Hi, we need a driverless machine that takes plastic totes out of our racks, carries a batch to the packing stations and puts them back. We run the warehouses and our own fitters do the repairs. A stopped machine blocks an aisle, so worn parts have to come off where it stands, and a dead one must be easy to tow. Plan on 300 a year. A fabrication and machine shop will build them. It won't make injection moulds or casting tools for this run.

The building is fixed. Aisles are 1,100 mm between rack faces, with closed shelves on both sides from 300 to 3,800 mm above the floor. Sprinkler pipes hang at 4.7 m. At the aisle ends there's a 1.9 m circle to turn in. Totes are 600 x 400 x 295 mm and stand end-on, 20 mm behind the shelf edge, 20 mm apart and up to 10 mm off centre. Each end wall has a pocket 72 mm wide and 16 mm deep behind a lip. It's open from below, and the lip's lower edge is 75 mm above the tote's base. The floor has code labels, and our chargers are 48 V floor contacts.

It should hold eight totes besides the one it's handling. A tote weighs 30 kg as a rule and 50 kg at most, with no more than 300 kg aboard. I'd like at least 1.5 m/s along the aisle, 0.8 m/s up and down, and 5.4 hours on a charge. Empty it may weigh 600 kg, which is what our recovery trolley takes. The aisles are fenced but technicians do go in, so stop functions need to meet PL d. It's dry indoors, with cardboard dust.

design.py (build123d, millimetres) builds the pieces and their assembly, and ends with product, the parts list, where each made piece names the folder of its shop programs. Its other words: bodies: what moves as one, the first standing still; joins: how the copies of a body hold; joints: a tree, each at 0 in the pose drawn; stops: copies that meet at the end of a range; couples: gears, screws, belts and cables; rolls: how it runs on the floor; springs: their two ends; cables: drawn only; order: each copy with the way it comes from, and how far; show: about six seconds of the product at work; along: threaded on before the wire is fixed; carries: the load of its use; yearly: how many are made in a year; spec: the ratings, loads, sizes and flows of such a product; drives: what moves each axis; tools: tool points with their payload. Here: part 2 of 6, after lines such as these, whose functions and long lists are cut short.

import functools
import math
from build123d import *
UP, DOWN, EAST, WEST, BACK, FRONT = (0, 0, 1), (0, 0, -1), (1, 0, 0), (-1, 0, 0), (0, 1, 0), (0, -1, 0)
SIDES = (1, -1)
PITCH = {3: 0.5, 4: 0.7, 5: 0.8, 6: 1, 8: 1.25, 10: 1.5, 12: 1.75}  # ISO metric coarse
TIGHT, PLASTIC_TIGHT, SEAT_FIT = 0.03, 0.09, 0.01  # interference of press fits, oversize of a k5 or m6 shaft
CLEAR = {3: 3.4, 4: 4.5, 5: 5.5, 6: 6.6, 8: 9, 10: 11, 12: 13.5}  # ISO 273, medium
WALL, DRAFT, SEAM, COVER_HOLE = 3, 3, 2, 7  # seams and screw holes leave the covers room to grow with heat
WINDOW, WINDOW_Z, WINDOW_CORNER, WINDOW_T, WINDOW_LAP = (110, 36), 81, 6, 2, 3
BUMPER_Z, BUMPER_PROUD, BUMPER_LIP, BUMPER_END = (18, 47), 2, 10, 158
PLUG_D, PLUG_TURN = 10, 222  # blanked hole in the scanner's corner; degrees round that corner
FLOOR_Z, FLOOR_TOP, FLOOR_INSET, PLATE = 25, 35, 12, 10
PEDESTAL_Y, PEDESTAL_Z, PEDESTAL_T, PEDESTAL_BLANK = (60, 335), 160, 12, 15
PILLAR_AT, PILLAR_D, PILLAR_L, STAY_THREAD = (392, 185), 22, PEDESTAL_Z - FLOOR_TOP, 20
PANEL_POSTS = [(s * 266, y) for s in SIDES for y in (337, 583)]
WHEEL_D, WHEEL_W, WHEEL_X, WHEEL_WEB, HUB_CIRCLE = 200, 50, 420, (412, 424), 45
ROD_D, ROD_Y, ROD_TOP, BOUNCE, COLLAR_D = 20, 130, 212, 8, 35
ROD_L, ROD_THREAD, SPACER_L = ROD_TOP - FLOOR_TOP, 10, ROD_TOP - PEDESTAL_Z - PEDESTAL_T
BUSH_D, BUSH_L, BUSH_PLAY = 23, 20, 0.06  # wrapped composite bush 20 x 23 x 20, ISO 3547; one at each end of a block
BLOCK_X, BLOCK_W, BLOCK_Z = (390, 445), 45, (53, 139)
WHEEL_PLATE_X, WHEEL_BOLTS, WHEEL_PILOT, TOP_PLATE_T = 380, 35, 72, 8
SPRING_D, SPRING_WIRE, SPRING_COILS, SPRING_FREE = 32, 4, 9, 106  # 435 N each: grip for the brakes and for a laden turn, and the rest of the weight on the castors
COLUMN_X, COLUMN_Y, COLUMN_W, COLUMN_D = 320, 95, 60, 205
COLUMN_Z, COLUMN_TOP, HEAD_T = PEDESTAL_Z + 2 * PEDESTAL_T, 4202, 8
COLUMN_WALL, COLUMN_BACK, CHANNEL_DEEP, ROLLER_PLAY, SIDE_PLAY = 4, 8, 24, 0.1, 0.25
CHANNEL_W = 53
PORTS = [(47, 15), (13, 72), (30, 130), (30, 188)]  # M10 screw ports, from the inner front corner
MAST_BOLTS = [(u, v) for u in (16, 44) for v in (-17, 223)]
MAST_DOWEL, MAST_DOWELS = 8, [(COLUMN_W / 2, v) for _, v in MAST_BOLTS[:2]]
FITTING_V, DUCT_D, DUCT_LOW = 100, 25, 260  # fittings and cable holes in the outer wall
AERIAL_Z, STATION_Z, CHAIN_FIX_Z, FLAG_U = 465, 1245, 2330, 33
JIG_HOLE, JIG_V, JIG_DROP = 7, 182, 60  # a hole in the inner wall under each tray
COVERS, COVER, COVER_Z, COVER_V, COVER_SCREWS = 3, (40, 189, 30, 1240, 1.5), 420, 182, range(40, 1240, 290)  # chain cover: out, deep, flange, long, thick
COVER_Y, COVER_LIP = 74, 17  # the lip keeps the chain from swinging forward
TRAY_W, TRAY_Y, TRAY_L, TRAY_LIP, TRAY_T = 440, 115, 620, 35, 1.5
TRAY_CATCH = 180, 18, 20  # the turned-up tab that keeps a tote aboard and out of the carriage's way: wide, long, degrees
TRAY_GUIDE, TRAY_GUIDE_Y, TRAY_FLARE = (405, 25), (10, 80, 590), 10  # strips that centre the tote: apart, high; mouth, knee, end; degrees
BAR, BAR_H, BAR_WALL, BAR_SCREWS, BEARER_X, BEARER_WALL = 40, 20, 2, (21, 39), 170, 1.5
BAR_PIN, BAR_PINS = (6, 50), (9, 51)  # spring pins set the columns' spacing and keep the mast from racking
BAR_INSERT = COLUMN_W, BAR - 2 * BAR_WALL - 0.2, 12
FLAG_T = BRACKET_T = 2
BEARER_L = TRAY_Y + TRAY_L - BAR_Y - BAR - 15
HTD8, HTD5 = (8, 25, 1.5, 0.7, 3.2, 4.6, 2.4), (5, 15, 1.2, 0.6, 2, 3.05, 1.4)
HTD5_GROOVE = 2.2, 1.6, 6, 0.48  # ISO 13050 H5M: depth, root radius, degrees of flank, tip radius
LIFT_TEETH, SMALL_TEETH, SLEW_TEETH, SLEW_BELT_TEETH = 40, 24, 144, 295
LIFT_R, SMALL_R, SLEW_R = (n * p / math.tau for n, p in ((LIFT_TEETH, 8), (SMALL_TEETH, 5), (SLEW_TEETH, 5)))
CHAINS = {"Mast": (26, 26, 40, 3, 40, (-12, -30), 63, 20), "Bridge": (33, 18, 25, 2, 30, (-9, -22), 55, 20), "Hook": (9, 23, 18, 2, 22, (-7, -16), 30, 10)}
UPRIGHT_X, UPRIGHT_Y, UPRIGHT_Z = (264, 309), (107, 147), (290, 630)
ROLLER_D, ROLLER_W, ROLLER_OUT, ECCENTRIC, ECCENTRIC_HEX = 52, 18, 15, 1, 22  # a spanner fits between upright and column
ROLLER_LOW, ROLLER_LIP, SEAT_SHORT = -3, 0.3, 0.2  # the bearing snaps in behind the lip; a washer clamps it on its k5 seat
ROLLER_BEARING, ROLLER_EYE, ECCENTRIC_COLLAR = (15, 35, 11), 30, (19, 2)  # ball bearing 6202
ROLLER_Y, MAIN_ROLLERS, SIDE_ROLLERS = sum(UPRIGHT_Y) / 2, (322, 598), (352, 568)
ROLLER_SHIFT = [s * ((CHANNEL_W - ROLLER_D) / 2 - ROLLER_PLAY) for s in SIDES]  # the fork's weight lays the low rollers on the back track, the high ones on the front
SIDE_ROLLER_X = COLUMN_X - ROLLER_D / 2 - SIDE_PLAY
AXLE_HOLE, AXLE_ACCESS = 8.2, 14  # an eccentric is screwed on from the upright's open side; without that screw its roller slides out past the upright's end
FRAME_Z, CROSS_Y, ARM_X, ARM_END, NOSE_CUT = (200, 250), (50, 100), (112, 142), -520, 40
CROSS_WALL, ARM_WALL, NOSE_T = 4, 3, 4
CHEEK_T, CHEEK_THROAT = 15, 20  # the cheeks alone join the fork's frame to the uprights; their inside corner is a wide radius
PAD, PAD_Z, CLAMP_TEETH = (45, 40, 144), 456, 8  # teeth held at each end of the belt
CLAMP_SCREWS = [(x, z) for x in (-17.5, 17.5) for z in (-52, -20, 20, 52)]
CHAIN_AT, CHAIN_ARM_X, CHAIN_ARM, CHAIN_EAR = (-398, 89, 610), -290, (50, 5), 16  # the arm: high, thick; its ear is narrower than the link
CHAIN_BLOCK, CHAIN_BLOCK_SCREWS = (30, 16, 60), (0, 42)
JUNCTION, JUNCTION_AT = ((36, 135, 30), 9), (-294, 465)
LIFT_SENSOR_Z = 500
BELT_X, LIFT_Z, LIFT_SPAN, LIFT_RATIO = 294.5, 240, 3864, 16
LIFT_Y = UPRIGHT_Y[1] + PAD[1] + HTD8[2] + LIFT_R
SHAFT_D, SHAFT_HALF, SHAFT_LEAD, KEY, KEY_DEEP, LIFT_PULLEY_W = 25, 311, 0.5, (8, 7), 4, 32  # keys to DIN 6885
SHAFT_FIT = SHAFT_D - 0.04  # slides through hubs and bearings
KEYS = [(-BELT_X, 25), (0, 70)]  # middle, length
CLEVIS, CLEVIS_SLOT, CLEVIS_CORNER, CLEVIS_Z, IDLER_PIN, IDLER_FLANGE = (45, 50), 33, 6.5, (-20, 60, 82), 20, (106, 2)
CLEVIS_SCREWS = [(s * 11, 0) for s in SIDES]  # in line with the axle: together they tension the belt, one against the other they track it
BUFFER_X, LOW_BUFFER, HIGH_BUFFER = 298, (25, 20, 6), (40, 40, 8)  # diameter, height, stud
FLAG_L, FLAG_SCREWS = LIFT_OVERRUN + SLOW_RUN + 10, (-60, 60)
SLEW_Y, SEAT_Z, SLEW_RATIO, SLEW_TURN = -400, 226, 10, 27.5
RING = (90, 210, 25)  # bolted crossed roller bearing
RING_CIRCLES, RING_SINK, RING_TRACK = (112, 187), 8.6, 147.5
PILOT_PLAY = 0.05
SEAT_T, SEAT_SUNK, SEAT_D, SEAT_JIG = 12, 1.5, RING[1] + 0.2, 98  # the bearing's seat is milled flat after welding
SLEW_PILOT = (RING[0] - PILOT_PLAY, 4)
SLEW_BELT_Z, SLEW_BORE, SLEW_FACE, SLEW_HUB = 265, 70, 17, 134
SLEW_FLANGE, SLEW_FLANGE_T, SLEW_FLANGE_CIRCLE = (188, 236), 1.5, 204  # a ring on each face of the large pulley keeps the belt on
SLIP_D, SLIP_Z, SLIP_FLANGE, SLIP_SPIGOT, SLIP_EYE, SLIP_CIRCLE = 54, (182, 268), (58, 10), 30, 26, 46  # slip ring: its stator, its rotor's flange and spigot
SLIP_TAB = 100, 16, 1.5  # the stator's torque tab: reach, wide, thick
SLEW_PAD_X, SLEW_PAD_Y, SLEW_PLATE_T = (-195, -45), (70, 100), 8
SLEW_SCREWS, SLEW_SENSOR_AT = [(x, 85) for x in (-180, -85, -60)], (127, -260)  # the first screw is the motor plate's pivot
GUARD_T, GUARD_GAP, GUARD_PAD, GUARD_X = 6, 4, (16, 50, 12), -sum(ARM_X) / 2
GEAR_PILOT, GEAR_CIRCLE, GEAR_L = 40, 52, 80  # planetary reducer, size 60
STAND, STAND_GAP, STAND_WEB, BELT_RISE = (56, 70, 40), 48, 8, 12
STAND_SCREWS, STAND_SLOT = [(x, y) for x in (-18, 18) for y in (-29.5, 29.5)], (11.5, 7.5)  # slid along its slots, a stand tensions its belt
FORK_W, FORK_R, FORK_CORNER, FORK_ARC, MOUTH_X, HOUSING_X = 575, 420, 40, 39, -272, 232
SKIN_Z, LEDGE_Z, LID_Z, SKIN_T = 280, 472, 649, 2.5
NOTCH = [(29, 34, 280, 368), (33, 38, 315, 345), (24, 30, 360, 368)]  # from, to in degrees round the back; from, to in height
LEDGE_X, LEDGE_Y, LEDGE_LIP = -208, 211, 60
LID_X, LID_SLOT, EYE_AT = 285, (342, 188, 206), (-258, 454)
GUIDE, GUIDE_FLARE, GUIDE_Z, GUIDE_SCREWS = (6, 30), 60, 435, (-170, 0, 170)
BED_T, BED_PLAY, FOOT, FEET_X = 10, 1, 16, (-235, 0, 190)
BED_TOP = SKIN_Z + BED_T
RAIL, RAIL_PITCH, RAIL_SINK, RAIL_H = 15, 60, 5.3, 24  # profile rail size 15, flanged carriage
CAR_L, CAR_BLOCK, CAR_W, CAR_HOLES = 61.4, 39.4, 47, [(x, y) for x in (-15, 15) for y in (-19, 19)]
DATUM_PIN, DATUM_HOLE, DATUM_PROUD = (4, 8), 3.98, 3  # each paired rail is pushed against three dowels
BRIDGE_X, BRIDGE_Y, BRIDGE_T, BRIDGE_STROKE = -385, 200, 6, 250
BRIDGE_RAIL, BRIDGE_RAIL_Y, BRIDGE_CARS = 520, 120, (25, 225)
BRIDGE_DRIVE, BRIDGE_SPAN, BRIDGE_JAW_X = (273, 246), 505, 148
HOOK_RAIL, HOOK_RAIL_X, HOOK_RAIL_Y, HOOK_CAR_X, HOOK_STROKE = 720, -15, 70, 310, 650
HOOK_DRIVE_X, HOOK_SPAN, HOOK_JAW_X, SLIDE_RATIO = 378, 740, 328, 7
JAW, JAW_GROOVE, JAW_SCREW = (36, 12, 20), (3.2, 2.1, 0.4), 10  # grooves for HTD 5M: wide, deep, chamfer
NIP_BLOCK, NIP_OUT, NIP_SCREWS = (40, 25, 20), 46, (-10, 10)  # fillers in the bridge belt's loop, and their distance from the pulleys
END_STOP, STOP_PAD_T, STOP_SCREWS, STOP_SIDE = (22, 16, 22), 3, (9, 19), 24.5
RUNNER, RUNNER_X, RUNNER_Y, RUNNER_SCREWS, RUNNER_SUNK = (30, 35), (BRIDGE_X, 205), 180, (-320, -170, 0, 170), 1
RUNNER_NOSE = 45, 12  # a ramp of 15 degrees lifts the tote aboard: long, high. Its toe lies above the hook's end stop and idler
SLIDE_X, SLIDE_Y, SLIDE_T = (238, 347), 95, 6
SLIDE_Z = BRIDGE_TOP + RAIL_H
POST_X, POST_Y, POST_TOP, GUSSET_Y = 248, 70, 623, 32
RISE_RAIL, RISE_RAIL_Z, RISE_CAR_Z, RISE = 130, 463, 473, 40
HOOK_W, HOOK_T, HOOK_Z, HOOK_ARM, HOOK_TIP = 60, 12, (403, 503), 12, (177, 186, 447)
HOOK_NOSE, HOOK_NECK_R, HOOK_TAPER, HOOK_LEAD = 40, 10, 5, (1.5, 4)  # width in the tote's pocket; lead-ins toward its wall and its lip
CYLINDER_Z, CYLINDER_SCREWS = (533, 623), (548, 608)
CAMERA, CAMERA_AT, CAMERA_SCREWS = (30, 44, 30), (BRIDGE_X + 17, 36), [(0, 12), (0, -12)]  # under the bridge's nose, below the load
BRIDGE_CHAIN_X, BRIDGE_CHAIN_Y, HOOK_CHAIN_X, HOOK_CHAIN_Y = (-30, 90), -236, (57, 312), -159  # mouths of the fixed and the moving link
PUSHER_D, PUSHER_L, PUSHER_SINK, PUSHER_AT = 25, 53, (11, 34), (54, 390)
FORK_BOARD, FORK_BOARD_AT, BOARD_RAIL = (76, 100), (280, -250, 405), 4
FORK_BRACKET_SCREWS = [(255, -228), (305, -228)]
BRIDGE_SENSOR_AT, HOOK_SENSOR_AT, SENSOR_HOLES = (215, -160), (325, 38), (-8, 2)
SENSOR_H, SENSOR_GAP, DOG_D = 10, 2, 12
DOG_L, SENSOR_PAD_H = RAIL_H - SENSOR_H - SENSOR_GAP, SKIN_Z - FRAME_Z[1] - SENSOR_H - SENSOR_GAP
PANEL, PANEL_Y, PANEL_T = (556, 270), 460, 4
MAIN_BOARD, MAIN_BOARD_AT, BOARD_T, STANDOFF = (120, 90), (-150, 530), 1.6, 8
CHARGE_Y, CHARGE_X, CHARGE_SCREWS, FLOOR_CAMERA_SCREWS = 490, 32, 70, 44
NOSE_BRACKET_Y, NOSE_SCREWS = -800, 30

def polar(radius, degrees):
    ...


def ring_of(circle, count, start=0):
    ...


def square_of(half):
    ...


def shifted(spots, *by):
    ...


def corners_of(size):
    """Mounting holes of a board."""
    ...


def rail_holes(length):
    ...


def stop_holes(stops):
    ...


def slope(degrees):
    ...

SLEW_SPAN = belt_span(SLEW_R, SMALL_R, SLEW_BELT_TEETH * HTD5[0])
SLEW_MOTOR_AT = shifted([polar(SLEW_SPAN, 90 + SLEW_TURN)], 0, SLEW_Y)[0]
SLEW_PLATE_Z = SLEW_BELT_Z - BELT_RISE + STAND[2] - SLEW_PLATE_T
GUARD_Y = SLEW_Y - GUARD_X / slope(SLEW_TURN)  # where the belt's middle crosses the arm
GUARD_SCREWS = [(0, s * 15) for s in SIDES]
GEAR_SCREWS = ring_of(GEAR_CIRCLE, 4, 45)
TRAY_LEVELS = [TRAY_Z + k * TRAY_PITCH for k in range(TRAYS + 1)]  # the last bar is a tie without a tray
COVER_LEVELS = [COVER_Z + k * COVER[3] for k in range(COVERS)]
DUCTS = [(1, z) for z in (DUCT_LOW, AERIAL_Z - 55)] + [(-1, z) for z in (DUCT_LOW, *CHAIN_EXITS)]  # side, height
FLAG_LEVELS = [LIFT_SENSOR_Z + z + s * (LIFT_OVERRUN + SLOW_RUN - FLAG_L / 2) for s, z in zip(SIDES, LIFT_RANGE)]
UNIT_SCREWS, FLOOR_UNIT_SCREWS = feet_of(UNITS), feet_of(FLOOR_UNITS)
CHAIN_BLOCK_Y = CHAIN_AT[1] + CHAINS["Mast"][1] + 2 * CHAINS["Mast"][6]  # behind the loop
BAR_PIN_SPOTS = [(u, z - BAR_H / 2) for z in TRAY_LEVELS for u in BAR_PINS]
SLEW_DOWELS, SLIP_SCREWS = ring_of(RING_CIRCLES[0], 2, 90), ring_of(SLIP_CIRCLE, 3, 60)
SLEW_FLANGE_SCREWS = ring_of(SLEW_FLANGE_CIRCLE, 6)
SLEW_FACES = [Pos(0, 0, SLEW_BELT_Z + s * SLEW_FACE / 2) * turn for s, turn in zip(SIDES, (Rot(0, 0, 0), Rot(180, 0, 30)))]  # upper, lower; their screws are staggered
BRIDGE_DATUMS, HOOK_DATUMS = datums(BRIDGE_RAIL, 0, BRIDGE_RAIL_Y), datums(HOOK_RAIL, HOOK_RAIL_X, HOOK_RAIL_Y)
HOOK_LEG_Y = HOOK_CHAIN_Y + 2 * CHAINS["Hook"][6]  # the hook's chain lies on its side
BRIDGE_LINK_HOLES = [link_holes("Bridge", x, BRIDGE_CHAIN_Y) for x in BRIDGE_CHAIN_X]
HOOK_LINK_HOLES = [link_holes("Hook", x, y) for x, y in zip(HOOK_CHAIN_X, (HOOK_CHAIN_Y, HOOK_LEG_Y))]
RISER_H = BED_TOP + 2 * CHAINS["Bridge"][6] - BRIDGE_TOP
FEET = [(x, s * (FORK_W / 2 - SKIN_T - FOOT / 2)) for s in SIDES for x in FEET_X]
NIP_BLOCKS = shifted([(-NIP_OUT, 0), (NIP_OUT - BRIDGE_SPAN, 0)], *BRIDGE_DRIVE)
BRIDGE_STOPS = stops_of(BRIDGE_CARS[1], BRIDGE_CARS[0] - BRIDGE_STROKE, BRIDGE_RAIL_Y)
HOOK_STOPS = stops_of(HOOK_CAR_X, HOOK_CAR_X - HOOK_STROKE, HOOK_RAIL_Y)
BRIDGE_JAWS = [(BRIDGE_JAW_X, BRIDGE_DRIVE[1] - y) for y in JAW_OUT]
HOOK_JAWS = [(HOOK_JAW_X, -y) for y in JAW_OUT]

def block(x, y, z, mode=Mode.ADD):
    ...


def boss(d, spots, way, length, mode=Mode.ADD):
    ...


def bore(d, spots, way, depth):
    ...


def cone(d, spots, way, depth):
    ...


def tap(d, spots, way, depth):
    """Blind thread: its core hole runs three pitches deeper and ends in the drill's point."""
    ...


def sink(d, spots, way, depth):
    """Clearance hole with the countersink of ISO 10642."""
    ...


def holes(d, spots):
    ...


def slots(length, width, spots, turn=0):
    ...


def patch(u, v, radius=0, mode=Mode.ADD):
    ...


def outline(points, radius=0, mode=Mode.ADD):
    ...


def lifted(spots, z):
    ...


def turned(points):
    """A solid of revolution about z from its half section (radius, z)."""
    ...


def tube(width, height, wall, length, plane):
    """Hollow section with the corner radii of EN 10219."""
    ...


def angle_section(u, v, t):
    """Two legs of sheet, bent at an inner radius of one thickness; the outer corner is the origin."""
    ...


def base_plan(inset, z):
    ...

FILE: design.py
def make_top_plate():
    """Its tail ties the rods' heads to the pedestal."""
    inner, (x, y) = WHEEL_PLATE_X - WHEEL_X, (PILLAR_AT[0] - WHEEL_X, PILLAR_AT[1])
    with BuildPart() as part:
        with BuildSketch():
            outline([(17, -ROD_Y - 17), (17, ROD_Y + 10), (x + 12, y + 13), (x - 10, y + 13), (x - 10, ROD_Y), (-17, 70), (inner, 30), (inner, -30), (-17, -70), (-17, -ROD_Y - 17)], 8)
            holes(CLEAR[ROD_THREAD], [(0, s * ROD_Y) for s in SIDES])
            holes(CLEAR[8], [(x, y)])
        extrude(amount=TOP_PLATE_T)
    return part.part


def make_spring():
    with BuildPart() as part:
        boss(SPRING_D, [(0, 0, 0)], UP, ROD_TOP - BLOCK_Z[1])
        Hole(SPRING_D / 2 - SPRING_WIRE)
    return part.part


# Electrics in the base
def make_panel():
    with BuildPart() as part:
        with BuildSketch():
            RectangleRounded(*PANEL, 6)
            holes(COVER_HOLE, shifted(PANEL_POSTS, 0, -PANEL_Y))
            holes(4, shifted(UNIT_SCREWS, 0, -PANEL_Y))
            holes(4.2, shifted(corners_of(MAIN_BOARD), MAIN_BOARD_AT[0], MAIN_BOARD_AT[1] - PANEL_Y))
            slots(2 * CHARGE_X + 24, 24, [(0, CHARGE_Y + 10 - PANEL_Y)])
        extrude(amount=PANEL_T)
    return part.part


def board(size):
    with BuildPart() as part:
        with BuildSketch():
            Rectangle(*size)
            holes(3.2, corners_of(size))
        extrude(amount=BOARD_T)
    return part.part


def make_safety_board():
    return board(MAIN_BOARD)


def make_camera_bracket():
    with BuildPart() as part:
        with BuildSketch(Plane.YZ):
            add(angle_section(36, WINDOW_Z + 14 - FLOOR_TOP, WALL))
        extrude(amount=NOSE_SCREWS + 14, both=True)
        bore(CLEAR[5], [(s * NOSE_SCREWS, 22, 0) for s in SIDES], UP, WALL)
        bore(CLEAR[4], [(s * 15, 0, WINDOW_Z - FLOOR_TOP) for s in SIDES], BACK, WALL)
    return part.part


# Mast
def column_section():
    """From the inner front corner: the rollers' channel, three hollows and four screw ports."""
    middle, half = ROLLER_Y - COLUMN_Y, CHANNEL_W / 2
    inside, web = (COLUMN_WALL, COLUMN_W - COLUMN_WALL), PORTS[2][1]
    with BuildSketch() as hollows:
        patch((CHANNEL_DEEP + COLUMN_WALL, inside[1]), (middle - half, middle + half))
        patch(inside, (middle + half + 5, web - 2))
        patch(inside, (web + 2, COLUMN_D - COLUMN_BACK))
        for u, v in PORTS:
            patch((u - 9.5, u + 9.5), (v - 9.5, v + 9.5), 0, Mode.SUBTRACT)
        patch((COLUMN_W - 7, COLUMN_W), (FITTING_V - 15, COVER_V + 9), 0, Mode.SUBTRACT)
        patch((BAR_SCREWS[0] - 6, BAR_SCREWS[1] + 6), (COLUMN_D - 19, COLUMN_D), 0, Mode.SUBTRACT)
        fillet(hollows.vertices(), 1.2)
    with BuildSketch() as section:
        patch((0, COLUMN_W), (0, COLUMN_D), 2.5)
        patch((-5, CHANNEL_DEEP), (middle - half, middle + half), 2, Mode.SUBTRACT)
        add(hollows.sketch, mode=Mode.SUBTRACT)
        holes(10 - PITCH[10], PORTS)
    return section.sketch


def column(fittings, ducts, flags):
    length, up = COLUMN_TOP - COLUMN_Z, lambda z: z - COLUMN_Z
    with BuildPart() as part:
        extrude(column_section(), amount=length)
        bore(10, lifted(PORTS, 0), UP, 26)
        bore(10, lifted(PORTS, length), DOWN, 26)
        tap(6, [(u, COLUMN_D, up(z - BAR_H / 2)) for u in BAR_SCREWS for z in TRAY_LEVELS], FRONT, 12)
        bore(BAR_PIN[0], [(u, COLUMN_D, up(z)) for u, z in BAR_PIN_SPOTS], FRONT, COLUMN_BACK)
        bore(JIG_HOLE, [(0, JIG_V, up(z - JIG_DROP)) for z in TRAY_LEVELS], EAST, COLUMN_WALL)
        bore(5, [(COLUMN_W, v, up(z)) for v, z in fittings], WEST, 7)
        bore(DUCT_D, [(COLUMN_W, FITTING_V, up(z)) for z in ducts], WEST, 7)
        if flags:
            bore(4, [(FLAG_U, 0, up(z + v)) for z in flags for v in FLAG_SCREWS], BACK, 6)
    return part.part


def make_left_column():
    fittings = [(FITTING_V, z) for z in (AERIAL_Z - 12, AERIAL_Z + 12, STATION_Z - 48, STATION_Z + 48)]
    return column(fittings, [z for s, z in DUCTS if s > 0] + [STATION_Z], FLAG_LEVELS)


def make_right_column():
    fittings = [(CHAIN_BLOCK_Y + CHAIN_BLOCK[1] / 2 - COLUMN_Y, CHAIN_FIX_Z + z) for z in CHAIN_BLOCK_SCREWS]
    fittings += [(COVER_V, low + z) for low in COVER_LEVELS for z in COVER_SCREWS]
    return mirror(column(fittings, [z for s, z in DUCTS if s < 0], []), Plane.YZ)


def make_foot_plate():
    with BuildPart() as part:
        with BuildSketch():
            patch((0, COLUMN_W), [y - COLUMN_Y for y in PEDESTAL_Y], 4)
            holes(CLEAR[10], PORTS + MAST_BOLTS)
            holes(MAST_DOWEL, MAST_DOWELS)
        extrude(amount=PEDESTAL_T)
    return part.part


def make_head_plate():
    half = COLUMN_X + COLUMN_W
    with BuildPart() as part:
        with BuildSketch():
            patch((-half, half), (0, COLUMN_D), 4)
            for s in SIDES:
                patch((s * 15, s * 245), (35, COLUMN_D - 35), 25, Mode.SUBTRACT)
            holes(CLEAR[10], [(s * (COLUMN_X + u), v) for s in SIDES for u, v in PORTS])
            holes(CLEAR[8], [spot for s in SIDES for spot in shifted(CLEVIS_SCREWS, s * BELT_X, LIFT_Y - COLUMN_Y)])
            holes(HIGH_BUFFER[2], [(s * BUFFER_X, ROLLER_Y - COLUMN_Y) for s in SIDES])
        extrude(amount=HEAD_T)
    return part.part


def make_clevis():
    (wide, deep), (low, crotch, top) = CLEVIS, CLEVIS_Z
    with BuildPart() as part:
        with BuildSketch(Plane.XZ):
            patch((-wide / 2, wide / 2), (low, top))
            patch((-CLEVIS_SLOT / 2, CLEVIS_SLOT / 2), (low - 20, crotch), CLEVIS_CORNER, Mode.SUBTRACT)
        extrude(amount=deep / 2, both=True)
        bore(IDLER_PIN - TIGHT, [(-wide / 2, 0, 0)], EAST, wide)
        cone(IDLER_PIN + 1, [(wide / 2, 0, 0)], WEST, IDLER_PIN / 2 + 0.5)
        bore(8, lifted(CLEVIS_SCREWS, top), DOWN, top - crotch + CLEVIS_CORNER)
    return part.part


def make_lift_shaft():
    with BuildPart() as part:
        boss(SHAFT_FIT, [(-SHAFT_HALF, 0, 0)], EAST, 2 * SHAFT_HALF)
        chamfer(part.edges().filter_by(GeomType.CIRCLE), SHAFT_LEAD)
        with BuildSketch(Plane.XY.offset(SHAFT_D / 2 - KEY_DEEP)):
            for x, length in KEYS:
                with Locations((x, 0)):
                    SlotOverall(length, KEY[0])
        extrude(amount=KEY_DEEP, mode=Mode.SUBTRACT)
    return part.part


def make_limit_flag():
    with BuildPart() as part:
        with BuildSketch(Plane.XZ):
            patch((-FLAG_U - 30, 10), (-FLAG_L / 2, FLAG_L / 2), 3)
            holes(CLEAR[4], [(0, z) for z in FLAG_SCREWS])
        extrude(amount=FLAG_T)
    return part.part


def make_aerial_bracket():
    with BuildPart() as part:
        with BuildSketch(Plane((0, 0, 38), EAST, BACK)):
            add(angle_section(26, 60, BRACKET_T))
        extrude(amount=12, both=True)
        bore(CLEAR[5], [(0, 0, s * 12) for s in SIDES], EAST, BRACKET_T)
        bore(6.5, [(16, 0, 38)], DOWN, BRACKET_T)  # SMA bulkhead
    return part.part


def make_chain_cover():
    """Goes round the energy chain; its origin is in the column's outer face, level with the cover's front."""
    out, deep, flange, length, t = COVER
    with BuildPart() as part:
        with BuildSketch():
            with Locations((-out, 0)):
                add(angle_section(COVER_LIP, deep / 2, t))
            with Locations(Pos(-out, deep) * Rot(0, 0, -90)):
                add(angle_section(deep / 2, out / 2, t))
            with Locations(Pos(0, deep - t) * Rot(0, 0, 90)):
                add(angle_section(flange, out / 2, t))
        extrude(amount=length - 1)
        bore(CLEAR[5], [(0, COLUMN_Y + COVER_V - COVER_Y, z) for z in COVER_SCREWS], WEST, t)
    return part.part


def make_chain_block():
    """Carries the chain's fixed link; its origin is on the column, at its front face."""
    out, deep, high = CHAIN_BLOCK
    middle = sum(CHAIN_BLOCK_SCREWS) / 2
    with BuildPart() as part:
        block((-out, 0), (0, deep), (middle - high / 2, middle + high / 2))
        bore(CLEAR[5], [(0, deep / 2, z) for z in CHAIN_BLOCK_SCREWS], WEST, out)
        bore(5, [(CHAIN_AT[0] + COLUMN_X + COLUMN_W, 0, -u) for u in CHAINS["Mast"][5]], BACK, deep)
    return part.part


def make_tray():
    t, half = TRAY_T, TRAY_W / 2
    with BuildPart() as part:
        for s in SIDES:
            with BuildSketch(Plane((s * half, 0, 0), (-s, 0, 0), (0, s, 0))):
                add(angle_section(half, TRAY_LIP, t))
            extrude(amount=s * (TRAY_L - 4 * t))
        with BuildSketch(Plane((4 * t - half, TRAY_L, 0), FRONT, WEST)):
            add(angle_section(5 * t, TRAY_LIP, t))
        extrude(amount=8 * t - TRAY_W)
        wide, long, degrees = TRAY_CATCH
        (back, up), knee = polar(long, degrees), long - 1
        block((-wide / 2 - 3, wide / 2 + 3), (0, knee + 4), (0, t), Mode.SUBTRACT)
        with BuildSketch(Plane.YZ) as tab:
            inner, tip = (knee + t * slope(degrees / 2), t), (knee - back, up)
            outline([(knee + 4, 0), (knee + 4, t), inner, *shifted([tip], *polar(t, 90 - degrees)), tip, (knee, 0)])
            fillet(tab.vertices().sort_by_distance((*inner, 0))[0], t)
            fillet(tab.vertices().sort_by_distance((knee, 0, 0))[0], 2 * t)
        extrude(amount=wide / 2, both=True)
    return part.part


def make_tray_guide():
    """Stands on edge. Its origin is in the face that the tote runs along, at half its height."""
    (mouth, knee, end), t = TRAY_GUIDE_Y, TRAY_T
    tip, inner = ((knee - mouth) * slope(TRAY_FLARE), mouth), (t, knee + t * slope(TRAY_FLARE / 2))
    with BuildPart() as part:
        with BuildSketch() as plan:
            outline([(0, end), (0, knee), tip, *shifted([tip], *polar(t, TRAY_FLARE)), inner, (t, end)])
            fillet(plan.vertices().sort_by_distance((*inner, 0))[0], t)
            fillet(plan.vertices().sort_by_distance((0, knee, 0))[0], 2 * t)
        extrude(amount=TRAY_GUIDE[1] / 2, both=True)
    return part.part


def make_tray_bar():
    half = COLUMN_X + COLUMN_W
    with BuildPart() as part:
        add(tube(BAR, BAR_H, BAR_WALL, 2 * half, Plane.YZ.offset(-half)))
        for d, spots in ((CLEAR[6], BAR_SCREWS), (BAR_PIN[0], BAR_PINS)):
            bore(d, [(s * (COLUMN_X + u), BAR / 2, 0) for s in SIDES for u in spots], FRONT, BAR)
    return part.part


def make_bar_insert():
    """Fills the bar's end, so that its screws clamp solid metal."""
    with BuildPart() as part:
        Box(*BAR_INSERT)
        for d, spots in ((CLEAR[6], BAR_SCREWS), (BAR_PIN[0], BAR_PINS)):
            bore(d, [(u - COLUMN_W / 2, BAR / 2, 0) for u in spots], FRONT, BAR)
    return part.part


def make_tray_bearer():
    return tube(BAR_H, BAR_H, BEARER_WALL, BEARER_L, Plane((0, 0, 0), EAST, BACK))


# Carriage: one weldment
@functools.cache
def upright(sensor):
    """Its origin is on the lower face, at the outer rear edge."""
    wide, deep, up = UPRIGHT_X[1] - UPRIGHT_X[0], UPRIGHT_Y[1] - UPRIGHT_Y[0], lambda z: z - UPRIGHT_Z[0]
    with BuildPart() as part:
        block((-wide, 0), (-deep, 0), (0, up(UPRIGHT_Z[1])))
        bore(AXLE_HOLE, [(0, y - deep / 2, up(z) + ECCENTRIC) for y, z in zip(ROLLER_SHIFT, MAIN_ROLLERS)], WEST, wide)
        bore(AXLE_HOLE, [(SIDE_ROLLER_X - UPRIGHT_X[1], 0, up(z) + ECCENTRIC) for z in SIDE_ROLLERS], FRONT, deep)
        if sensor:
            tap(3, [(-12, -deep, up(LIFT_SENSOR_Z) - u) for u in SENSOR_HOLES], BACK, 8)
        else:
            tap(4, [(-JUNCTION_AT[0] - UPRIGHT_X[1], -deep, up(JUNCTION_AT[1]) + s * (JUNCTION[0][1] / 2 + 8)) for s in SIDES], BACK, 8)
    return part.part


def make_left_upright():
    return upright(True)


def make_right_upright():
    return mirror(upright(False), Plane.YZ)


def make_cheek():
    (front, middle), back, (low, high) = CROSS_Y, UPRIGHT_Y[1], FRAME_Z
    with BuildPart() as part:
        with BuildSketch(Plane.YZ) as plate:
            throat = middle - 2, high
            outline([(front - 6, low), (middle + 20, low), (back - 6, high - 20), (back - 6, 420), (UPRIGHT_Y[0] + 6, 420), (middle - 2, 330), throat, (front - 6, high)])
            fillet(plate.vertices().sort_by_distance(throat)[1:], 4)
            fillet(plate.vertices().sort_by_distance(throat)[0], CHEEK_THROAT)
            holes(AXLE_ACCESS, [(ROLLER_Y + ROLLER_SHIFT[0], MAIN_ROLLERS[0] + ECCENTRIC)])
        extrude(amount=CHEEK_T)
    return part.part


def make_cross_tube():
    half = UPRIGHT_X[0] - CHEEK_T
    return tube(CROSS_Y[1] - CROSS_Y[0], FRAME_Z[1] - FRAME_Z[0], CROSS_WALL, 2 * half, Plane.YZ.offset(-half))


def make_arm():
    with BuildPart() as part:
        add(tube(ARM_X[1] - ARM_X[0], FRAME_Z[1] - FRAME_Z[0], ARM_WALL, CROSS_Y[0] - ARM_END, Plane((0, 0, 0), EAST, BACK)))
    return part.part


def make_carriage_nose():
    """A strip round the arms' ends, which its origin lies between."""
    with BuildPart() as part:
        with BuildSketch():
            for out, mode in ((NOSE_T, Mode.ADD), (0, Mode.SUBTRACT)):
                x, y, cut = ARM_X[1] + out, -NOSE_CUT - out, NOSE_CUT - 6 + out * (1 - slope(22.5))
                outline([(x, 90), (x, y + cut), (x - cut, y), (cut - x, y), (-x, y + cut), (-x, 90)], 5 + out, mode)
            patch((-200, 200), (30, 100), 0, Mode.SUBTRACT)
        extrude(amount=FRAME_Z[1] - FRAME_Z[0])
    return part.part


def slew_seat_blank():
    with BuildPart() as part:
        with BuildSketch():
            patch((-ARM_X[0], ARM_X[0]), (ARM_END - SLEW_Y, SLEW_Y - ARM_END))
            holes(RING_TRACK + 12.5, [(0, 0)])
            holes(8, ring_of(RING_CIRCLES[1], 12, 15))
            holes(5, [(0, -SLIP_TAB[0])])
            holes(CLEAR[6], square_of(SEAT_JIG))  # for the mill's table
        extrude(amount=SEAT_T)
    return part.part


def make_slew_seat():
    with BuildPart() as part:
        add(slew_seat_blank())
        bore(SEAT_D, [(0, 0, SEAT_T)], DOWN, SEAT_SUNK)
    return part.part


def make_clamp_pad():
    wide, deep, high = PAD
    with BuildPart() as part:
        block((-wide / 2, wide / 2), (-deep, 0), (-high / 2, high / 2))
        tap(5, [(x, 0, z) for x, z in CLAMP_SCREWS], FRONT, 12)
    return part.part


def make_motor_pad():
    height = SLEW_PLATE_Z - FRAME_Z[1]
    with BuildPart() as part:
        block(SLEW_PAD_X, SLEW_PAD_Y, (0, height))
        tap(8, lifted(SLEW_SCREWS, height), DOWN, 15)
    return part.part


def make_sensor_pad():
    with BuildPart() as part:
        block((-8, 8), (-18, 18), (0, SENSOR_PAD_H))
        tap(3, [(0, u, SENSOR_PAD_H) for u in SENSOR_HOLES], DOWN, 8)
    return part.part


def make_guard_pad():
    wide, long, high = GUARD_PAD
    with BuildPart() as part:
        block((-wide / 2, wide / 2), (-long / 2, long / 2), (0, high))
        bore(5, lifted(GUARD_SCREWS, 0), UP, high)
    return part.part


def make_nip_guard():
    """Fills the slew belt's loop, so that no finger is drawn in at either pulley. Its origin is the slew axis."""
    slant = math.degrees(math.asin((SLEW_R - SMALL_R) / SLEW_SPAN))
    inset, turn = HTD5[3] + HTD5[4] + GUARD_GAP, 90 + SLEW_TURN
    half = [polar(SLEW_R - inset, 90 - slant), *shifted([polar(SMALL_R - inset, 90 - slant)], SLEW_SPAN, 0)]
    with BuildPart() as part:
        with BuildSketch() as plate:
            with Locations(Rot(0, 0, turn)):
                outline(half + [(x, -y) for x, y in half[::-1]])
            holes(2 * (SLEW_R + GUARD_GAP), [(0, 0)])
            holes(2 * (SMALL_R + 2 * GUARD_GAP), [polar(SLEW_SPAN, turn)])
            fillet(plate.vertices(), 2)
            holes(CLEAR[5] + 1, shifted(GUARD_SCREWS, GUARD_X, GUARD_Y - SLEW_Y))
        extrude(amount=GUARD_T)
    return part.part


def make_chain_arm():
    """An angle that reaches in front of the column; its origin is its bent edge, at the top."""
    (high, t), middle, (ear, screws) = CHAIN_ARM, CHAIN_AT[0] - CHAIN_ARM_X, CHAINS["Mast"][4:6]
    with BuildPart() as part:
        with BuildSketch(Plane((0, 0, 0), BACK, UP)):
            add(angle_section(UPRIGHT_Y[0] - CHAIN_AT[1] + t, CHAIN_EAR / 2 - middle, t))
        extrude(amount=-high)
        block((middle - CHAIN_EAR / 2, middle + CHAIN_EAR / 2), (0, t), (0, CHAIN_AT[2] + ear - UPRIGHT_Z[1]))
        bore(5, [(middle, 0, CHAIN_AT[2] - u - UPRIGHT_Z[1]) for u in screws], BACK, t)
    return part.part


def make_roller():
    """Acetal tyre on one ball bearing, whose inner face is its origin."""
    r, (_, seat, wide) = ROLLER_D / 2, ROLLER_BEARING
    low, high, seat, eye = ROLLER_LOW, ROLLER_LOW + ROLLER_W, (seat - PLASTIC_TIGHT) / 2, ROLLER_EYE / 2
    lip = [(seat, -0.2), (seat - ROLLER_LIP, -0.6), (seat - ROLLER_LIP, low + 1), (seat - ROLLER_LIP + 1, low)]
    return turned([(r - 1, low), (r, low + 1), (r, high - 1), (r - 1, high), (eye, high), (eye, wide), (seat, wide), *lip])


def make_eccentric():
    """Turned by its hexagon, it sets the roller against its track."""
    d, wide, (collar, high) = ROLLER_BEARING[0] + SEAT_FIT, ROLLER_BEARING[2] - SEAT_SHORT, ECCENTRIC_COLLAR
    with BuildPart() as part:
        with BuildSketch(Plane.XY.offset(-ROLLER_OUT)):
            RegularPolygon(ECCENTRIC_HEX / 2, 6, major_radius=False)
        extrude(amount=ROLLER_OUT - high)
        add(turned([(0, -high), (collar / 2, -high), (collar / 2, 0), (d / 2, 0), (d / 2, wide - 0.5), (d / 2 - 0.5, wide), (0, wide)]))
        bore(8, [(ECCENTRIC, 0, wide)], DOWN, wide + ROLLER_OUT)  # tapped for the axle screw and for the bearing's
    return part.part


def make_slew_motor_plate():
    """Its origin is the motor's axis. Swung about its first screw, it tensions the belt."""
    spots = shifted(SLEW_SCREWS, -SLEW_MOTOR_AT[0], -SLEW_MOTOR_AT[1])
    with BuildPart() as part:
        with BuildSketch():
            (pivot, y), (end, _) = spots[0], spots[-1]
            outline([(-32, -32), (32, -32), (end + 16, y - 18), (end + 16, y + 18), (pivot - 30, y + 18), (20, 32), (-32, 32)], 4)
            holes(GEAR_PILOT + 0.4, [(0, 0)])
            holes(CLEAR[8], spots[:1])
            slots(21, CLEAR[8], spots[1:], 90)
            holes(CLEAR[5], GEAR_SCREWS)
        extrude(amount=SLEW_PLATE_T)
    return part.part


def toothed_wheel(belt, teeth, groove):
    """A pulley's section; a groove points along +x."""
    pitch, _, _, land, depth, _, _ = belt
    tip = teeth * pitch / math.tau - land
    with BuildSketch() as section:
        Circle(tip)
        with PolarLocations(tip, teeth):
            SlotOverall(2 * (depth + 0.2), groove, mode=Mode.SUBTRACT)
    return section.sketch


def groove_flank(tip):
    """Half an HTD groove that points along +x in a wheel of that tip radius: the centres of its root arc and its tip arc, and the flank's inward normal."""
    depth, root, flank, edge = HTD5_GROOVE
    centre, along, normal = Vector(tip - depth + root, 0), Vector(*polar(1, flank)), Vector(*polar(1, flank - 90))
    start = centre - normal * (root + edge)
    run = math.sqrt(start.dot(along) ** 2 - start.length ** 2 + (tip - edge) ** 2) - start.dot(along)
    return centre, start + along * run, normal

def groove_section(tip):
    _, root, _, edge = HTD5_GROOVE
    centre, corner, normal = groove_flank(tip)
    crest = corner.normalized()
    with BuildSketch() as section:
        with BuildLine():
            RadiusArc(centre - (root, 0), centre - normal * root, root)
            Line(centre - normal * root, corner + normal * edge)
            RadiusArc(corner + normal * edge, crest * tip, -edge)
            Polyline(crest * tip, crest * (tip + 1), (crest.X * (tip + 1), 0))
            mirror(about=Plane.XZ)
        make_face()
    return section.sketch


def make_slew_pulley():
    """Its origin is on the bearing's inner ring, in which its pilot sits."""
    top, low = SKIN_Z - SEAT_Z - RING[2], SLEW_BELT_Z - SLEW_FACE / 2 - SEAT_Z - RING[2]
    pilot, foot, hub, eye = SLEW_PILOT[0] / 2, SLEW_PILOT[1], SLEW_HUB / 2, SLEW_BORE / 2
    groove = groove_section(SLEW_R - HTD5[3])
    with BuildPart() as part:
        with BuildSketch(Plane.XY.offset(low)):
            Circle(SLEW_R - HTD5[3])
            with PolarLocations(0, SLEW_TEETH):
                add(groove, mode=Mode.SUBTRACT)
            Circle(hub - 1, mode=Mode.SUBTRACT)
        extrude(amount=SLEW_FACE)
        add(turned([(eye, -foot), (pilot - 1, -foot), (pilot, 1 - foot), (pilot, 0), (hub, 0), (hub, top), (eye, top)]))
        bore(CLEAR[8], lifted(ring_of(RING_CIRCLES[0], 12, 15), top), DOWN, top)
        bore(MAST_DOWEL, lifted(SLEW_DOWELS, top), DOWN, top)
        for face, way in zip(SLEW_FACES, (DOWN, UP)):
            tap(3, [(face * Pos(x, y)).position - (0, 0, SEAT_Z + RING[2]) for x, y in SLEW_FLANGE_SCREWS], way, 8)
    return part.part


def make_slew_flange():
    with BuildPart() as part:
        with BuildSketch():
            Circle(SLEW_FLANGE[1] / 2)
            holes(SLEW_FLANGE[0], [(0, 0)])
            holes(CLEAR[3], SLEW_FLANGE_SCREWS)
        extrude(amount=SLEW_FLANGE_T)
    return part.part


# Fork. Its pieces are measured from the slew axis.
def fork_plan(inset, front):
    half, radius = FORK_W / 2 - inset, FORK_R - inset
    cos, sin = polar(1, FORK_ARC)
    corner = (radius - half * sin) / cos
    with BuildSketch() as plan:
        Polygon((front, -half), (corner, -half), (radius / cos, 0), (corner, half), (front, half), align=None)
        fillet(plan.vertices().sort_by(Axis.X)[2:4], FORK_CORNER - inset)
        fillet(plan.vertices().sort_by(Axis.X)[-1], radius)
    return plan.sketch


def make_fork_skin():
    with BuildPart() as part:
        with BuildSketch():
            add(fork_plan(0, MOUTH_X))
            add(fork_plan(SKIN_T, MOUTH_X - 10), mode=Mode.SUBTRACT)
        extrude(amount=LID_Z - SKIN_Z)
        block((MOUTH_X, HOUSING_X), (-FORK_W, FORK_W), (LEDGE_Z - SKIN_Z, LID_Z), Mode.SUBTRACT)
        for s in SIDES:
            for start, end, low, high in NOTCH:
                with BuildSketch(Plane.XY.offset(low - SKIN_Z)):
                    outline([(0, 0), polar(FORK_R + 20, s * start), polar(FORK_R + 20, s * end)])
                extrude(amount=high - low, mode=Mode.SUBTRACT)
        bore(CLEAR[5], [(EYE_AT[0], -FORK_W / 2, EYE_AT[1] - SKIN_Z)], BACK, FORK_W)
    return part.part


def make_fork_lid():
    end, near, far = LID_SLOT
    with BuildPart() as part:
        with BuildSketch():
            add(fork_plan(SKIN_T, HOUSING_X))
            patch((0, LID_X), (-far, far), 0, Mode.SUBTRACT)
            for s in SIDES:
                patch((0, end), (s * near, s * far), 0, Mode.SUBTRACT)
        extrude(amount=SKIN_T)
    return part.part


def make_ledge():
    """Its origin is the middle of its bent edge."""
    with BuildPart() as part:
        with BuildSketch(Plane((0, 0, 0), BACK, WEST)):
            add(angle_section(FORK_W / 2 - SKIN_T - LEDGE_Y, LEDGE_LIP, SKIN_T))
        extrude(amount=(HOUSING_X - LEDGE_X) / 2, both=True)
        bore(CLEAR[4], [(x, 0, GUIDE_Z - LEDGE_Z) for x in GUIDE_SCREWS], BACK, SKIN_T)
    return part.part


def make_housing_cheek():
    with BuildPart() as part:
        with BuildSketch():
            add(angle_section(LID_X - HOUSING_X, FORK_W / 2 - SKIN_T - LEDGE_Y, SKIN_T))
        extrude(amount=(LID_Z - SKIN_T - LEDGE_Z) / 2, both=True)
    return part.part


def make_skin_foot():
    with BuildPart() as part:
        block((-20, 20), (-FOOT / 2, FOOT / 2), (0, FOOT))
        bore(5, [(0, 0, 0)], UP, FOOT)
    return part.part


def make_guide():
    (thick, high), half = GUIDE, (HOUSING_X - LEDGE_X) / 2
    flare = thick * slope(GUIDE_FLARE)
    with BuildPart() as part:
        with BuildSketch():
            outline([(-half, 0), (half, 0), (half - flare, -thick), (flare - half, -thick)])
        extrude(amount=high / 2, both=True)
        sink(4, [(x, -thick, 0) for x in GUIDE_SCREWS], BACK, thick)
    return part.part


def make_fork_bed():
    with BuildPart() as part:
        with BuildSketch():
            add(fork_plan(SKIN_T + BED_PLAY, MOUTH_X + 2))
            holes(SLIP_SPIGOT + 0.4, [(0, 0)])
            holes(MAST_DOWEL, SLEW_DOWELS)
            holes(DATUM_HOLE, BRIDGE_DATUMS)
            holes(CLEAR[8], ring_of(RING_CIRCLES[0], 12, 15))
            holes(4, [(x, s * BRIDGE_RAIL_Y) for s in SIDES for x in rail_holes(BRIDGE_RAIL)] + BRIDGE_LINK_HOLES[0])
            holes(CLEAR[5], stop_holes(BRIDGE_STOPS) + [(x + u, y) for x, y in NIP_BLOCKS for u in NIP_SCREWS])
            holes(CLEAR[5] + 1, FEET)
            slots(*STAND_SLOT, shifted(STAND_SCREWS, *BRIDGE_DRIVE))
            holes(6, [(BRIDGE_DRIVE[0] - BRIDGE_SPAN, BRIDGE_DRIVE[1])])
            holes(5, FORK_BRACKET_SCREWS)
            holes(3, [(BRIDGE_SENSOR_AT[0] - u, BRIDGE_SENSOR_AT[1]) for u in SENSOR_HOLES])
            for s in SIDES:
                patch((s * 105, s * 225), (-75, 75), 20, Mode.SUBTRACT)
        extrude(amount=BED_T)
        sink(4, lifted(SLIP_SCREWS, BED_T), DOWN, BED_T)
    return part.part


def make_bridge():
    tail, ear = HOOK_DRIVE_X + STAND[0] / 2, BRIDGE_JAWS[1][1] + 8
    half = [(BRIDGE_X, BRIDGE_Y), (BRIDGE_CARS[1] + 30, BRIDGE_Y), (tail - 40, 150), (tail, 50)]
    with BuildPart() as part:
        with BuildSketch():
            outline(half + [(x, -y) for x, y in half[::-1]], 8)
            patch((BRIDGE_JAW_X - 22, BRIDGE_JAW_X + 22), (0, ear), 5)
            patch((BRIDGE_LINK_HOLES[1][0][0] - 9, BRIDGE_LINK_HOLES[1][1][0] + 9), (BRIDGE_CHAIN_Y - 10, 0), 5)
            holes(4, [(HOOK_RAIL_X + x, s * HOOK_RAIL_Y) for s in SIDES for x in rail_holes(HOOK_RAIL)])
            holes(DATUM_HOLE, HOOK_DATUMS)
            holes(CLEAR[5], [(x + u, BRIDGE_RAIL_Y + v) for x in BRIDGE_CARS for u, v in CAR_HOLES])  # this side floats until it is run in
            holes(CLEAR[5], stop_holes(HOOK_STOPS) + [BRIDGE_SENSOR_AT])
            holes(5, [(x, s * RUNNER_Y) for s in SIDES for x in RUNNER_SCREWS])
            holes(6, [(HOOK_DRIVE_X - HOOK_SPAN, 0)])
            holes(3, [(HOOK_SENSOR_AT[0] + u, HOOK_SENSOR_AT[1]) for u in SENSOR_HOLES] + HOOK_LINK_HOLES[0])
            holes(CLEAR[4], [(x + s * JAW_SCREW, y) for x, y in BRIDGE_JAWS for s in SIDES])
            slots(*STAND_SLOT, shifted(STAND_SCREWS, HOOK_DRIVE_X, 0))
            for x, y in ((-290, 40), (-130, 40), (30, 61), (190, 40)):  # the wide window passes over the slew bearing's screws
                patch((x, x + 110), (-y, y), 20, Mode.SUBTRACT)
        extrude(amount=BRIDGE_T)
        sink(5, [(x + u, v - BRIDGE_RAIL_Y, BRIDGE_T) for x in BRIDGE_CARS for u, v in CAR_HOLES], DOWN, BRIDGE_T)
        sink(4, lifted(shifted(CAMERA_SCREWS, *CAMERA_AT), BRIDGE_T), DOWN, BRIDGE_T)
        sink(4, lifted(BRIDGE_LINK_HOLES[1], 0), UP, BRIDGE_T)
    return part.part


def make_chain_riser():
    """Stands on the bridge's ear, under its chain's moving link, whose origin it shares in plan."""
    ear, screws = CHAINS["Bridge"][4:6]
    with BuildPart() as part:
        block((0, ear), (-10, 10), (0, RISER_H))
        for z, way in ((0, UP), (RISER_H, DOWN)):
            tap(4, [(-u, 0, z) for u in screws], way, 12)
    return part.part


def make_runner():
    (wide, high), (front, back) = RUNNER, RUNNER_X
    with BuildPart() as part:
        with BuildSketch(Plane.XZ):
            outline([(front, 0), (back, 0), (back, high), (front + RUNNER_NOSE[0], high), (front, high - RUNNER_NOSE[1])])
        extrude(amount=wide / 2, both=True)
        bore(CLEAR[5], [(x, 0, high) for x in RUNNER_SCREWS], DOWN, high)
        cone(2.24 * 5 + 2 * RUNNER_SUNK, [(x, 0, high) for x in RUNNER_SCREWS], DOWN, 1.12 * 5 + RUNNER_SUNK)
    return part.part


def make_motor_stand():
    long, wide, high = STAND
    with BuildPart() as part:
        block((-long / 2, long / 2), (-wide / 2, wide / 2), (0, high))
        block((-long, long), (-STAND_GAP / 2, STAND_GAP / 2), (0, high - STAND_WEB), Mode.SUBTRACT)
        bore(GEAR_PILOT + PILOT_PLAY, [(0, 0, high)], DOWN, STAND_WEB)
        cone(GEAR_PILOT + 1, [(0, 0, high)], DOWN, GEAR_PILOT / 2 + 0.5)
        bore(CLEAR[5], lifted(GEAR_SCREWS, high), DOWN, STAND_WEB)
        tap(5, lifted(STAND_SCREWS, 0), UP, 15)
    return part.part


def make_end_stop():
    """Its origin is on the plate, in its pad's face."""
    long, wide, high = END_STOP
    with BuildPart() as part:
        block((STOP_PAD_T, STOP_PAD_T + long), (-wide / 2, wide / 2), (0, high))
        tap(5, [(u, 0, 0) for u in STOP_SCREWS], UP, 12)
    return part.part


def make_nip_block():
    long, wide, high = NIP_BLOCK
    with BuildPart() as part:
        block((-long / 2, long / 2), (-wide / 2, wide / 2), (0, high))
        tap(5, [(u, 0, 0) for u in NIP_SCREWS], UP, 10)
    return part.part


def make_stop_pad():
    _, wide, high = END_STOP
    with BuildPart() as part:
        block((0, STOP_PAD_T), (-wide / 2, wide / 2), (0, high))
    return part.part


def make_sensor_dog():
    """Hangs from a slide, over its sensor when the slide is home."""
    with BuildPart() as part:
        boss(DOG_D, [(0, 0, 0)], UP, DOG_L)
        Hole(2.5)
    return part.part


def make_back_jaw():
    long, thick, high = JAW
    with BuildPart() as part:
        block((-long / 2, long / 2), (-thick / 2, thick / 2), (-high, 0))
        tap(4, [(s * JAW_SCREW, 0, 0) for s in SIDES], DOWN, 12)
    return part.part


def make_toothed_jaw():
    (_, thick, high), (wide, deep, lead) = JAW, JAW_GROOVE
    half = [(wide / 2 + lead, 0), (wide / 2, lead), (wide / 2, deep)]
    with BuildPart() as part:
        add(make_back_jaw())
        with BuildSketch():
            for k in range(-3, 4):
                outline(shifted(half + [(-x, y) for x, y in half[::-1]], k * HTD5[0], -thick / 2))
        extrude(amount=-high, mode=Mode.SUBTRACT)
    return part.part


def make_hook_slide():
    with BuildPart() as part:
        with BuildSketch():
            patch(SLIDE_X, (-SLIDE_Y, SLIDE_Y), 6)
            patch((HOOK_LINK_HOLES[1][0][0] - 8, HOOK_LINK_HOLES[1][1][0] + 8), (HOOK_LEG_Y - 7, 15 - SLIDE_Y), 4)
            holes(3, HOOK_LINK_HOLES[1])
            holes(CLEAR[5], [(HOOK_CAR_X + u, s * HOOK_RAIL_Y + v) for s in SIDES for u, v in CAR_HOLES] + [HOOK_SENSOR_AT])
            holes(CLEAR[4], [(x + s * JAW_SCREW, y) for x, y in HOOK_JAWS for s in SIDES])
        extrude(amount=SLIDE_T)
    return part.part


def make_hook_post():
    base = SLIDE_Z + SLIDE_T
    with BuildPart() as part:
        with BuildSketch(Plane.YZ):
            patch((-POST_Y, POST_Y), (0, POST_TOP - base))
            holes(4, [(0, RISE_RAIL_Z + z - base) for z in rail_holes(RISE_RAIL)])
            holes(6, [(s * PUSHER_AT[0], PUSHER_AT[1] - base) for s in SIDES])
            holes(CLEAR[4], [(0, z - base) for z in CYLINDER_SCREWS])
            slots(90, 18, [(s * 52, 115) for s in SIDES], 90)
        extrude(amount=SLIDE_T)
    return part.part


def make_gusset():
    with BuildPart() as part:
        with BuildSketch(Plane.XZ):
            outline([(8, 0), (52, 0), (52, 10), (10, 140), (0, 140), (0, 8)])
        extrude(amount=SLIDE_T / 2, both=True)
    return part.part


def make_hook():
    """Its origin is the middle of the carriage that it is screwed to."""
    face = POST_X - RAIL_H
    (low, high), (tip, lip), top = (z - RISE_CAR_Z for z in HOOK_Z), (x - face for x in HOOK_TIP[:2]), HOOK_TIP[2] - RISE_CAR_Z
    with BuildPart() as part:
        with BuildSketch(Plane.XZ) as section:
            patch((-HOOK_T, 0), (low, high))
            patch((tip, 0), (low, low + HOOK_ARM))
            patch((tip, lip), (low, top))
            fillet([corner for corner in section.vertices() if abs(corner.Y - low - HOOK_ARM) < 0.1], 1)
        extrude(amount=HOOK_W / 2, both=True)
        for k, lead in zip((0, -1), HOOK_LEAD):
            chamfer(part.faces().filter_by(Plane.XY).sort_by(Axis.Z)[-2].edges().filter_by(Axis.Y).sort_by(Axis.X)[k], lead)
        with BuildSketch(Plane.XY.offset(low)):
            for s in SIDES:
                patch((tip - HOOK_W, -HOOK_T), (s * HOOK_NOSE / 2, s * HOOK_W), HOOK_NECK_R)
                outline([(tip, s * (HOOK_NOSE / 2 - HOOK_TAPER)), (tip + HOOK_TAPER, s * HOOK_NOSE / 2), (tip, s * HOOK_NOSE / 2)])
        extrude(amount=top - low, mode=Mode.SUBTRACT)
        bore(CLEAR[5], [(0, y, z) for z, y in CAR_HOLES], WEST, HOOK_T)
        tap(5, [(-HOOK_T / 2, 0, high)], DOWN, 10)
    return part.part


def make_pusher():
    length, r, (wide, seat) = PUSHER_L, PUSHER_D / 2, PUSHER_SINK
    return turned([(CLEAR[6] / 2, 0), (r, 0), (r, length - 2), (r - 2, length), (wide / 2, length), (wide / 2, seat), (CLEAR[6] / 2, seat)])


def make_board_bracket():
    x, y, z = FORK_BOARD_AT
    with BuildPart() as part:
        with BuildSketch(Plane.YZ):
            add(angle_section(34, z + FORK_BOARD[1] / 2 + 6 - BED_TOP, BRACKET_T))
        extrude(amount=FORK_BOARD[0] / 2 + 4, both=True)
        bore(CLEAR[5], lifted(shifted(FORK_BRACKET_SCREWS, -x, -y), 0), UP, BRACKET_T)
        bore(4.2, [(u, 0, z + v - BED_TOP) for u, v in corners_of(FORK_BOARD)], BACK, BRACKET_T)
    return part.part


def make_fork_board():
    return board(FORK_BOARD)


# Bought parts
SCREW_HEADS = {"ISO4762": {3: (5.5, 3), 4: (7, 4), 5: (8.5, 5), 6: (10, 6), 8: (13, 8), 10: (16, 10), 12: (18, 12)},
               "ISO7380": {3: (5.7, 1.65), 4: (7.6, 2.2), 5: (9.5, 2.75), 6: (10.5, 3.3), 8: (14, 4.4), 10: (17.5, 5.5)}}


@functools.cache
def make_screw(standard, d, length):
    r, lead = d / 2, 0.6 * PITCH[d]
    shank = [(0, -length), (r - lead, -length), (r, lead - length)]
    if standard in SCREW_HEADS:
        wide, top = SCREW_HEADS[standard][d]
        crown = [(wide / 2, 0.9 * top), (wide / 2 - 0.1 * top, top)] if standard == "ISO4762" else [(wide / 2, 0.15 * top), (0.4 * wide, 0.62 * top), (0.22 * wide, top)]
        head = [(r, 0), (wide / 2, 0), *crown]
    else:
        top, head = 0, [(r, -0.62 * d), (1.12 * d, 0)] if standard == "ISO10642" else [(r, 0)]
    with BuildPart() as part:
        add(turned(shank + head + [(0, top)]))
        with BuildSketch(Plane.XY.offset(top)):
            RegularPolygon({"ISO4762": 0.4, "ISO4026": 0.25}.get(standard, 0.31) * d, 6, major_radius=False)
        extrude(amount=-0.4 * d, mode=Mode.SUBTRACT)
    return part.part


def make_bolt(d, length, across, head):
    """Hexagon bolt, threaded to its head."""
    with BuildPart() as part:
        with BuildSketch():
            RegularPolygon(across / 2, 6, major_radius=False)
        extrude(amount=head)
        boss(d, [(0, 0, 0)], DOWN, length)
    return part.part


def make_ring(inside, outside, length):
    """Washer, bearing ring, bush or standoff."""
    with BuildPart() as part:
        boss(outside, [(0, 0, 0)], UP, length)
        Hole(inside / 2)
    return part.part


def make_nut(d, across, height):
    with BuildPart() as part:
        with BuildSketch():
            RegularPolygon(across / 2, 6, major_radius=False)
            holes(d, [(0, 0)])
        extrude(amount=height)
    return part.part


def make_pin(d, length, lead=1):
    return turned([(0, 0), (d / 2 - lead, 0), (d / 2, lead), (d / 2, length - lead), (d / 2 - lead, length), (0, length)])


def make_plain_bush():
    inside, outside = (ROD_D + BUSH_PLAY) / 2, (BUSH_D + TIGHT) / 2
    return turned([(inside, 0), (outside - 0.4, 0), (outside, 1), (outside, BUSH_L - 1), (outside - 0.4, BUSH_L), (inside, BUSH_L)])


def make_key(length):
    with BuildPart() as part:
        with BuildSketch():
            SlotOverall(length, KEY[0])
        extrude(amount=KEY[1])
    return part.part


def make_buffer(d, height, stud):
    return turned([(0, -stud - 2), (stud / 2, -stud - 2), (stud / 2, 0), (d / 2, 0), (d / 2, height - 1), (d / 2 - 1, height), (0, height)])


def make_spring_pin(d, length):
    with BuildPart() as part:
        add(make_pin(d, length))
        bore(d - 3, [(0, 0, 0)], UP, length)
        block((0, d), (-0.4, 0.4), (0, length), Mode.SUBTRACT)
    return part.part


def make_lock_nut(d, across, steel, height):
    with BuildPart() as part:
        add(make_nut(d, across, steel))
        add(turned([(d / 2, steel), (across / 2 - 0.2, steel), (across / 2 - 0.7, height), (d / 2, height)]))
    return part.part


def make_edge_guard(long, wide, wall):
    """Rubber lining of a hole or slot: a rim in front of the wall, a barb behind it."""
    with BuildPart() as part:
        for out, low, high in ((3, 0, 1.5), (0, -wall, 0), (0.7, -wall - 1.5, -wall)):
            with BuildSketch(Plane.XY.offset(low)):
                for grow, mode in ((2 * out, Mode.ADD), (-3, Mode.SUBTRACT)):
                    SlotOverall(long + grow, wide + grow, mode=mode) if long > wide else Circle((wide + grow) / 2, mode=mode)
            extrude(amount=high - low)
    return part.part


def make_corner_plug():
    r = PLUG_D / 2
    return turned([(0, 1.2), (r + 1, 1.2), (r + 2, 0), (r, 0), (r, -WALL - 0.2), (r + 0.6, -WALL - 0.2), (r - 0.5, -WALL - 2), (0, -WALL - 2)])


def make_bumper():
    low, high = BUMPER_Z
    with BuildPart() as part:
        extrude(base_plan(-BUMPER_PROUD, low), amount=high - low)
        fillet(part.edges().group_by(Axis.Z)[0], 9)
        fillet(part.edges().group_by(Axis.Z)[-1], 3)
        extrude(base_plan(FLOOR_INSET + BUMPER_LIP, low), amount=high - low, mode=Mode.SUBTRACT)
        extrude(base_plan(FLOOR_INSET, FLOOR_Z), amount=PLATE, mode=Mode.SUBTRACT)
        split(bisect_by=Plane.XZ.offset(BUMPER_END))
    return part.part
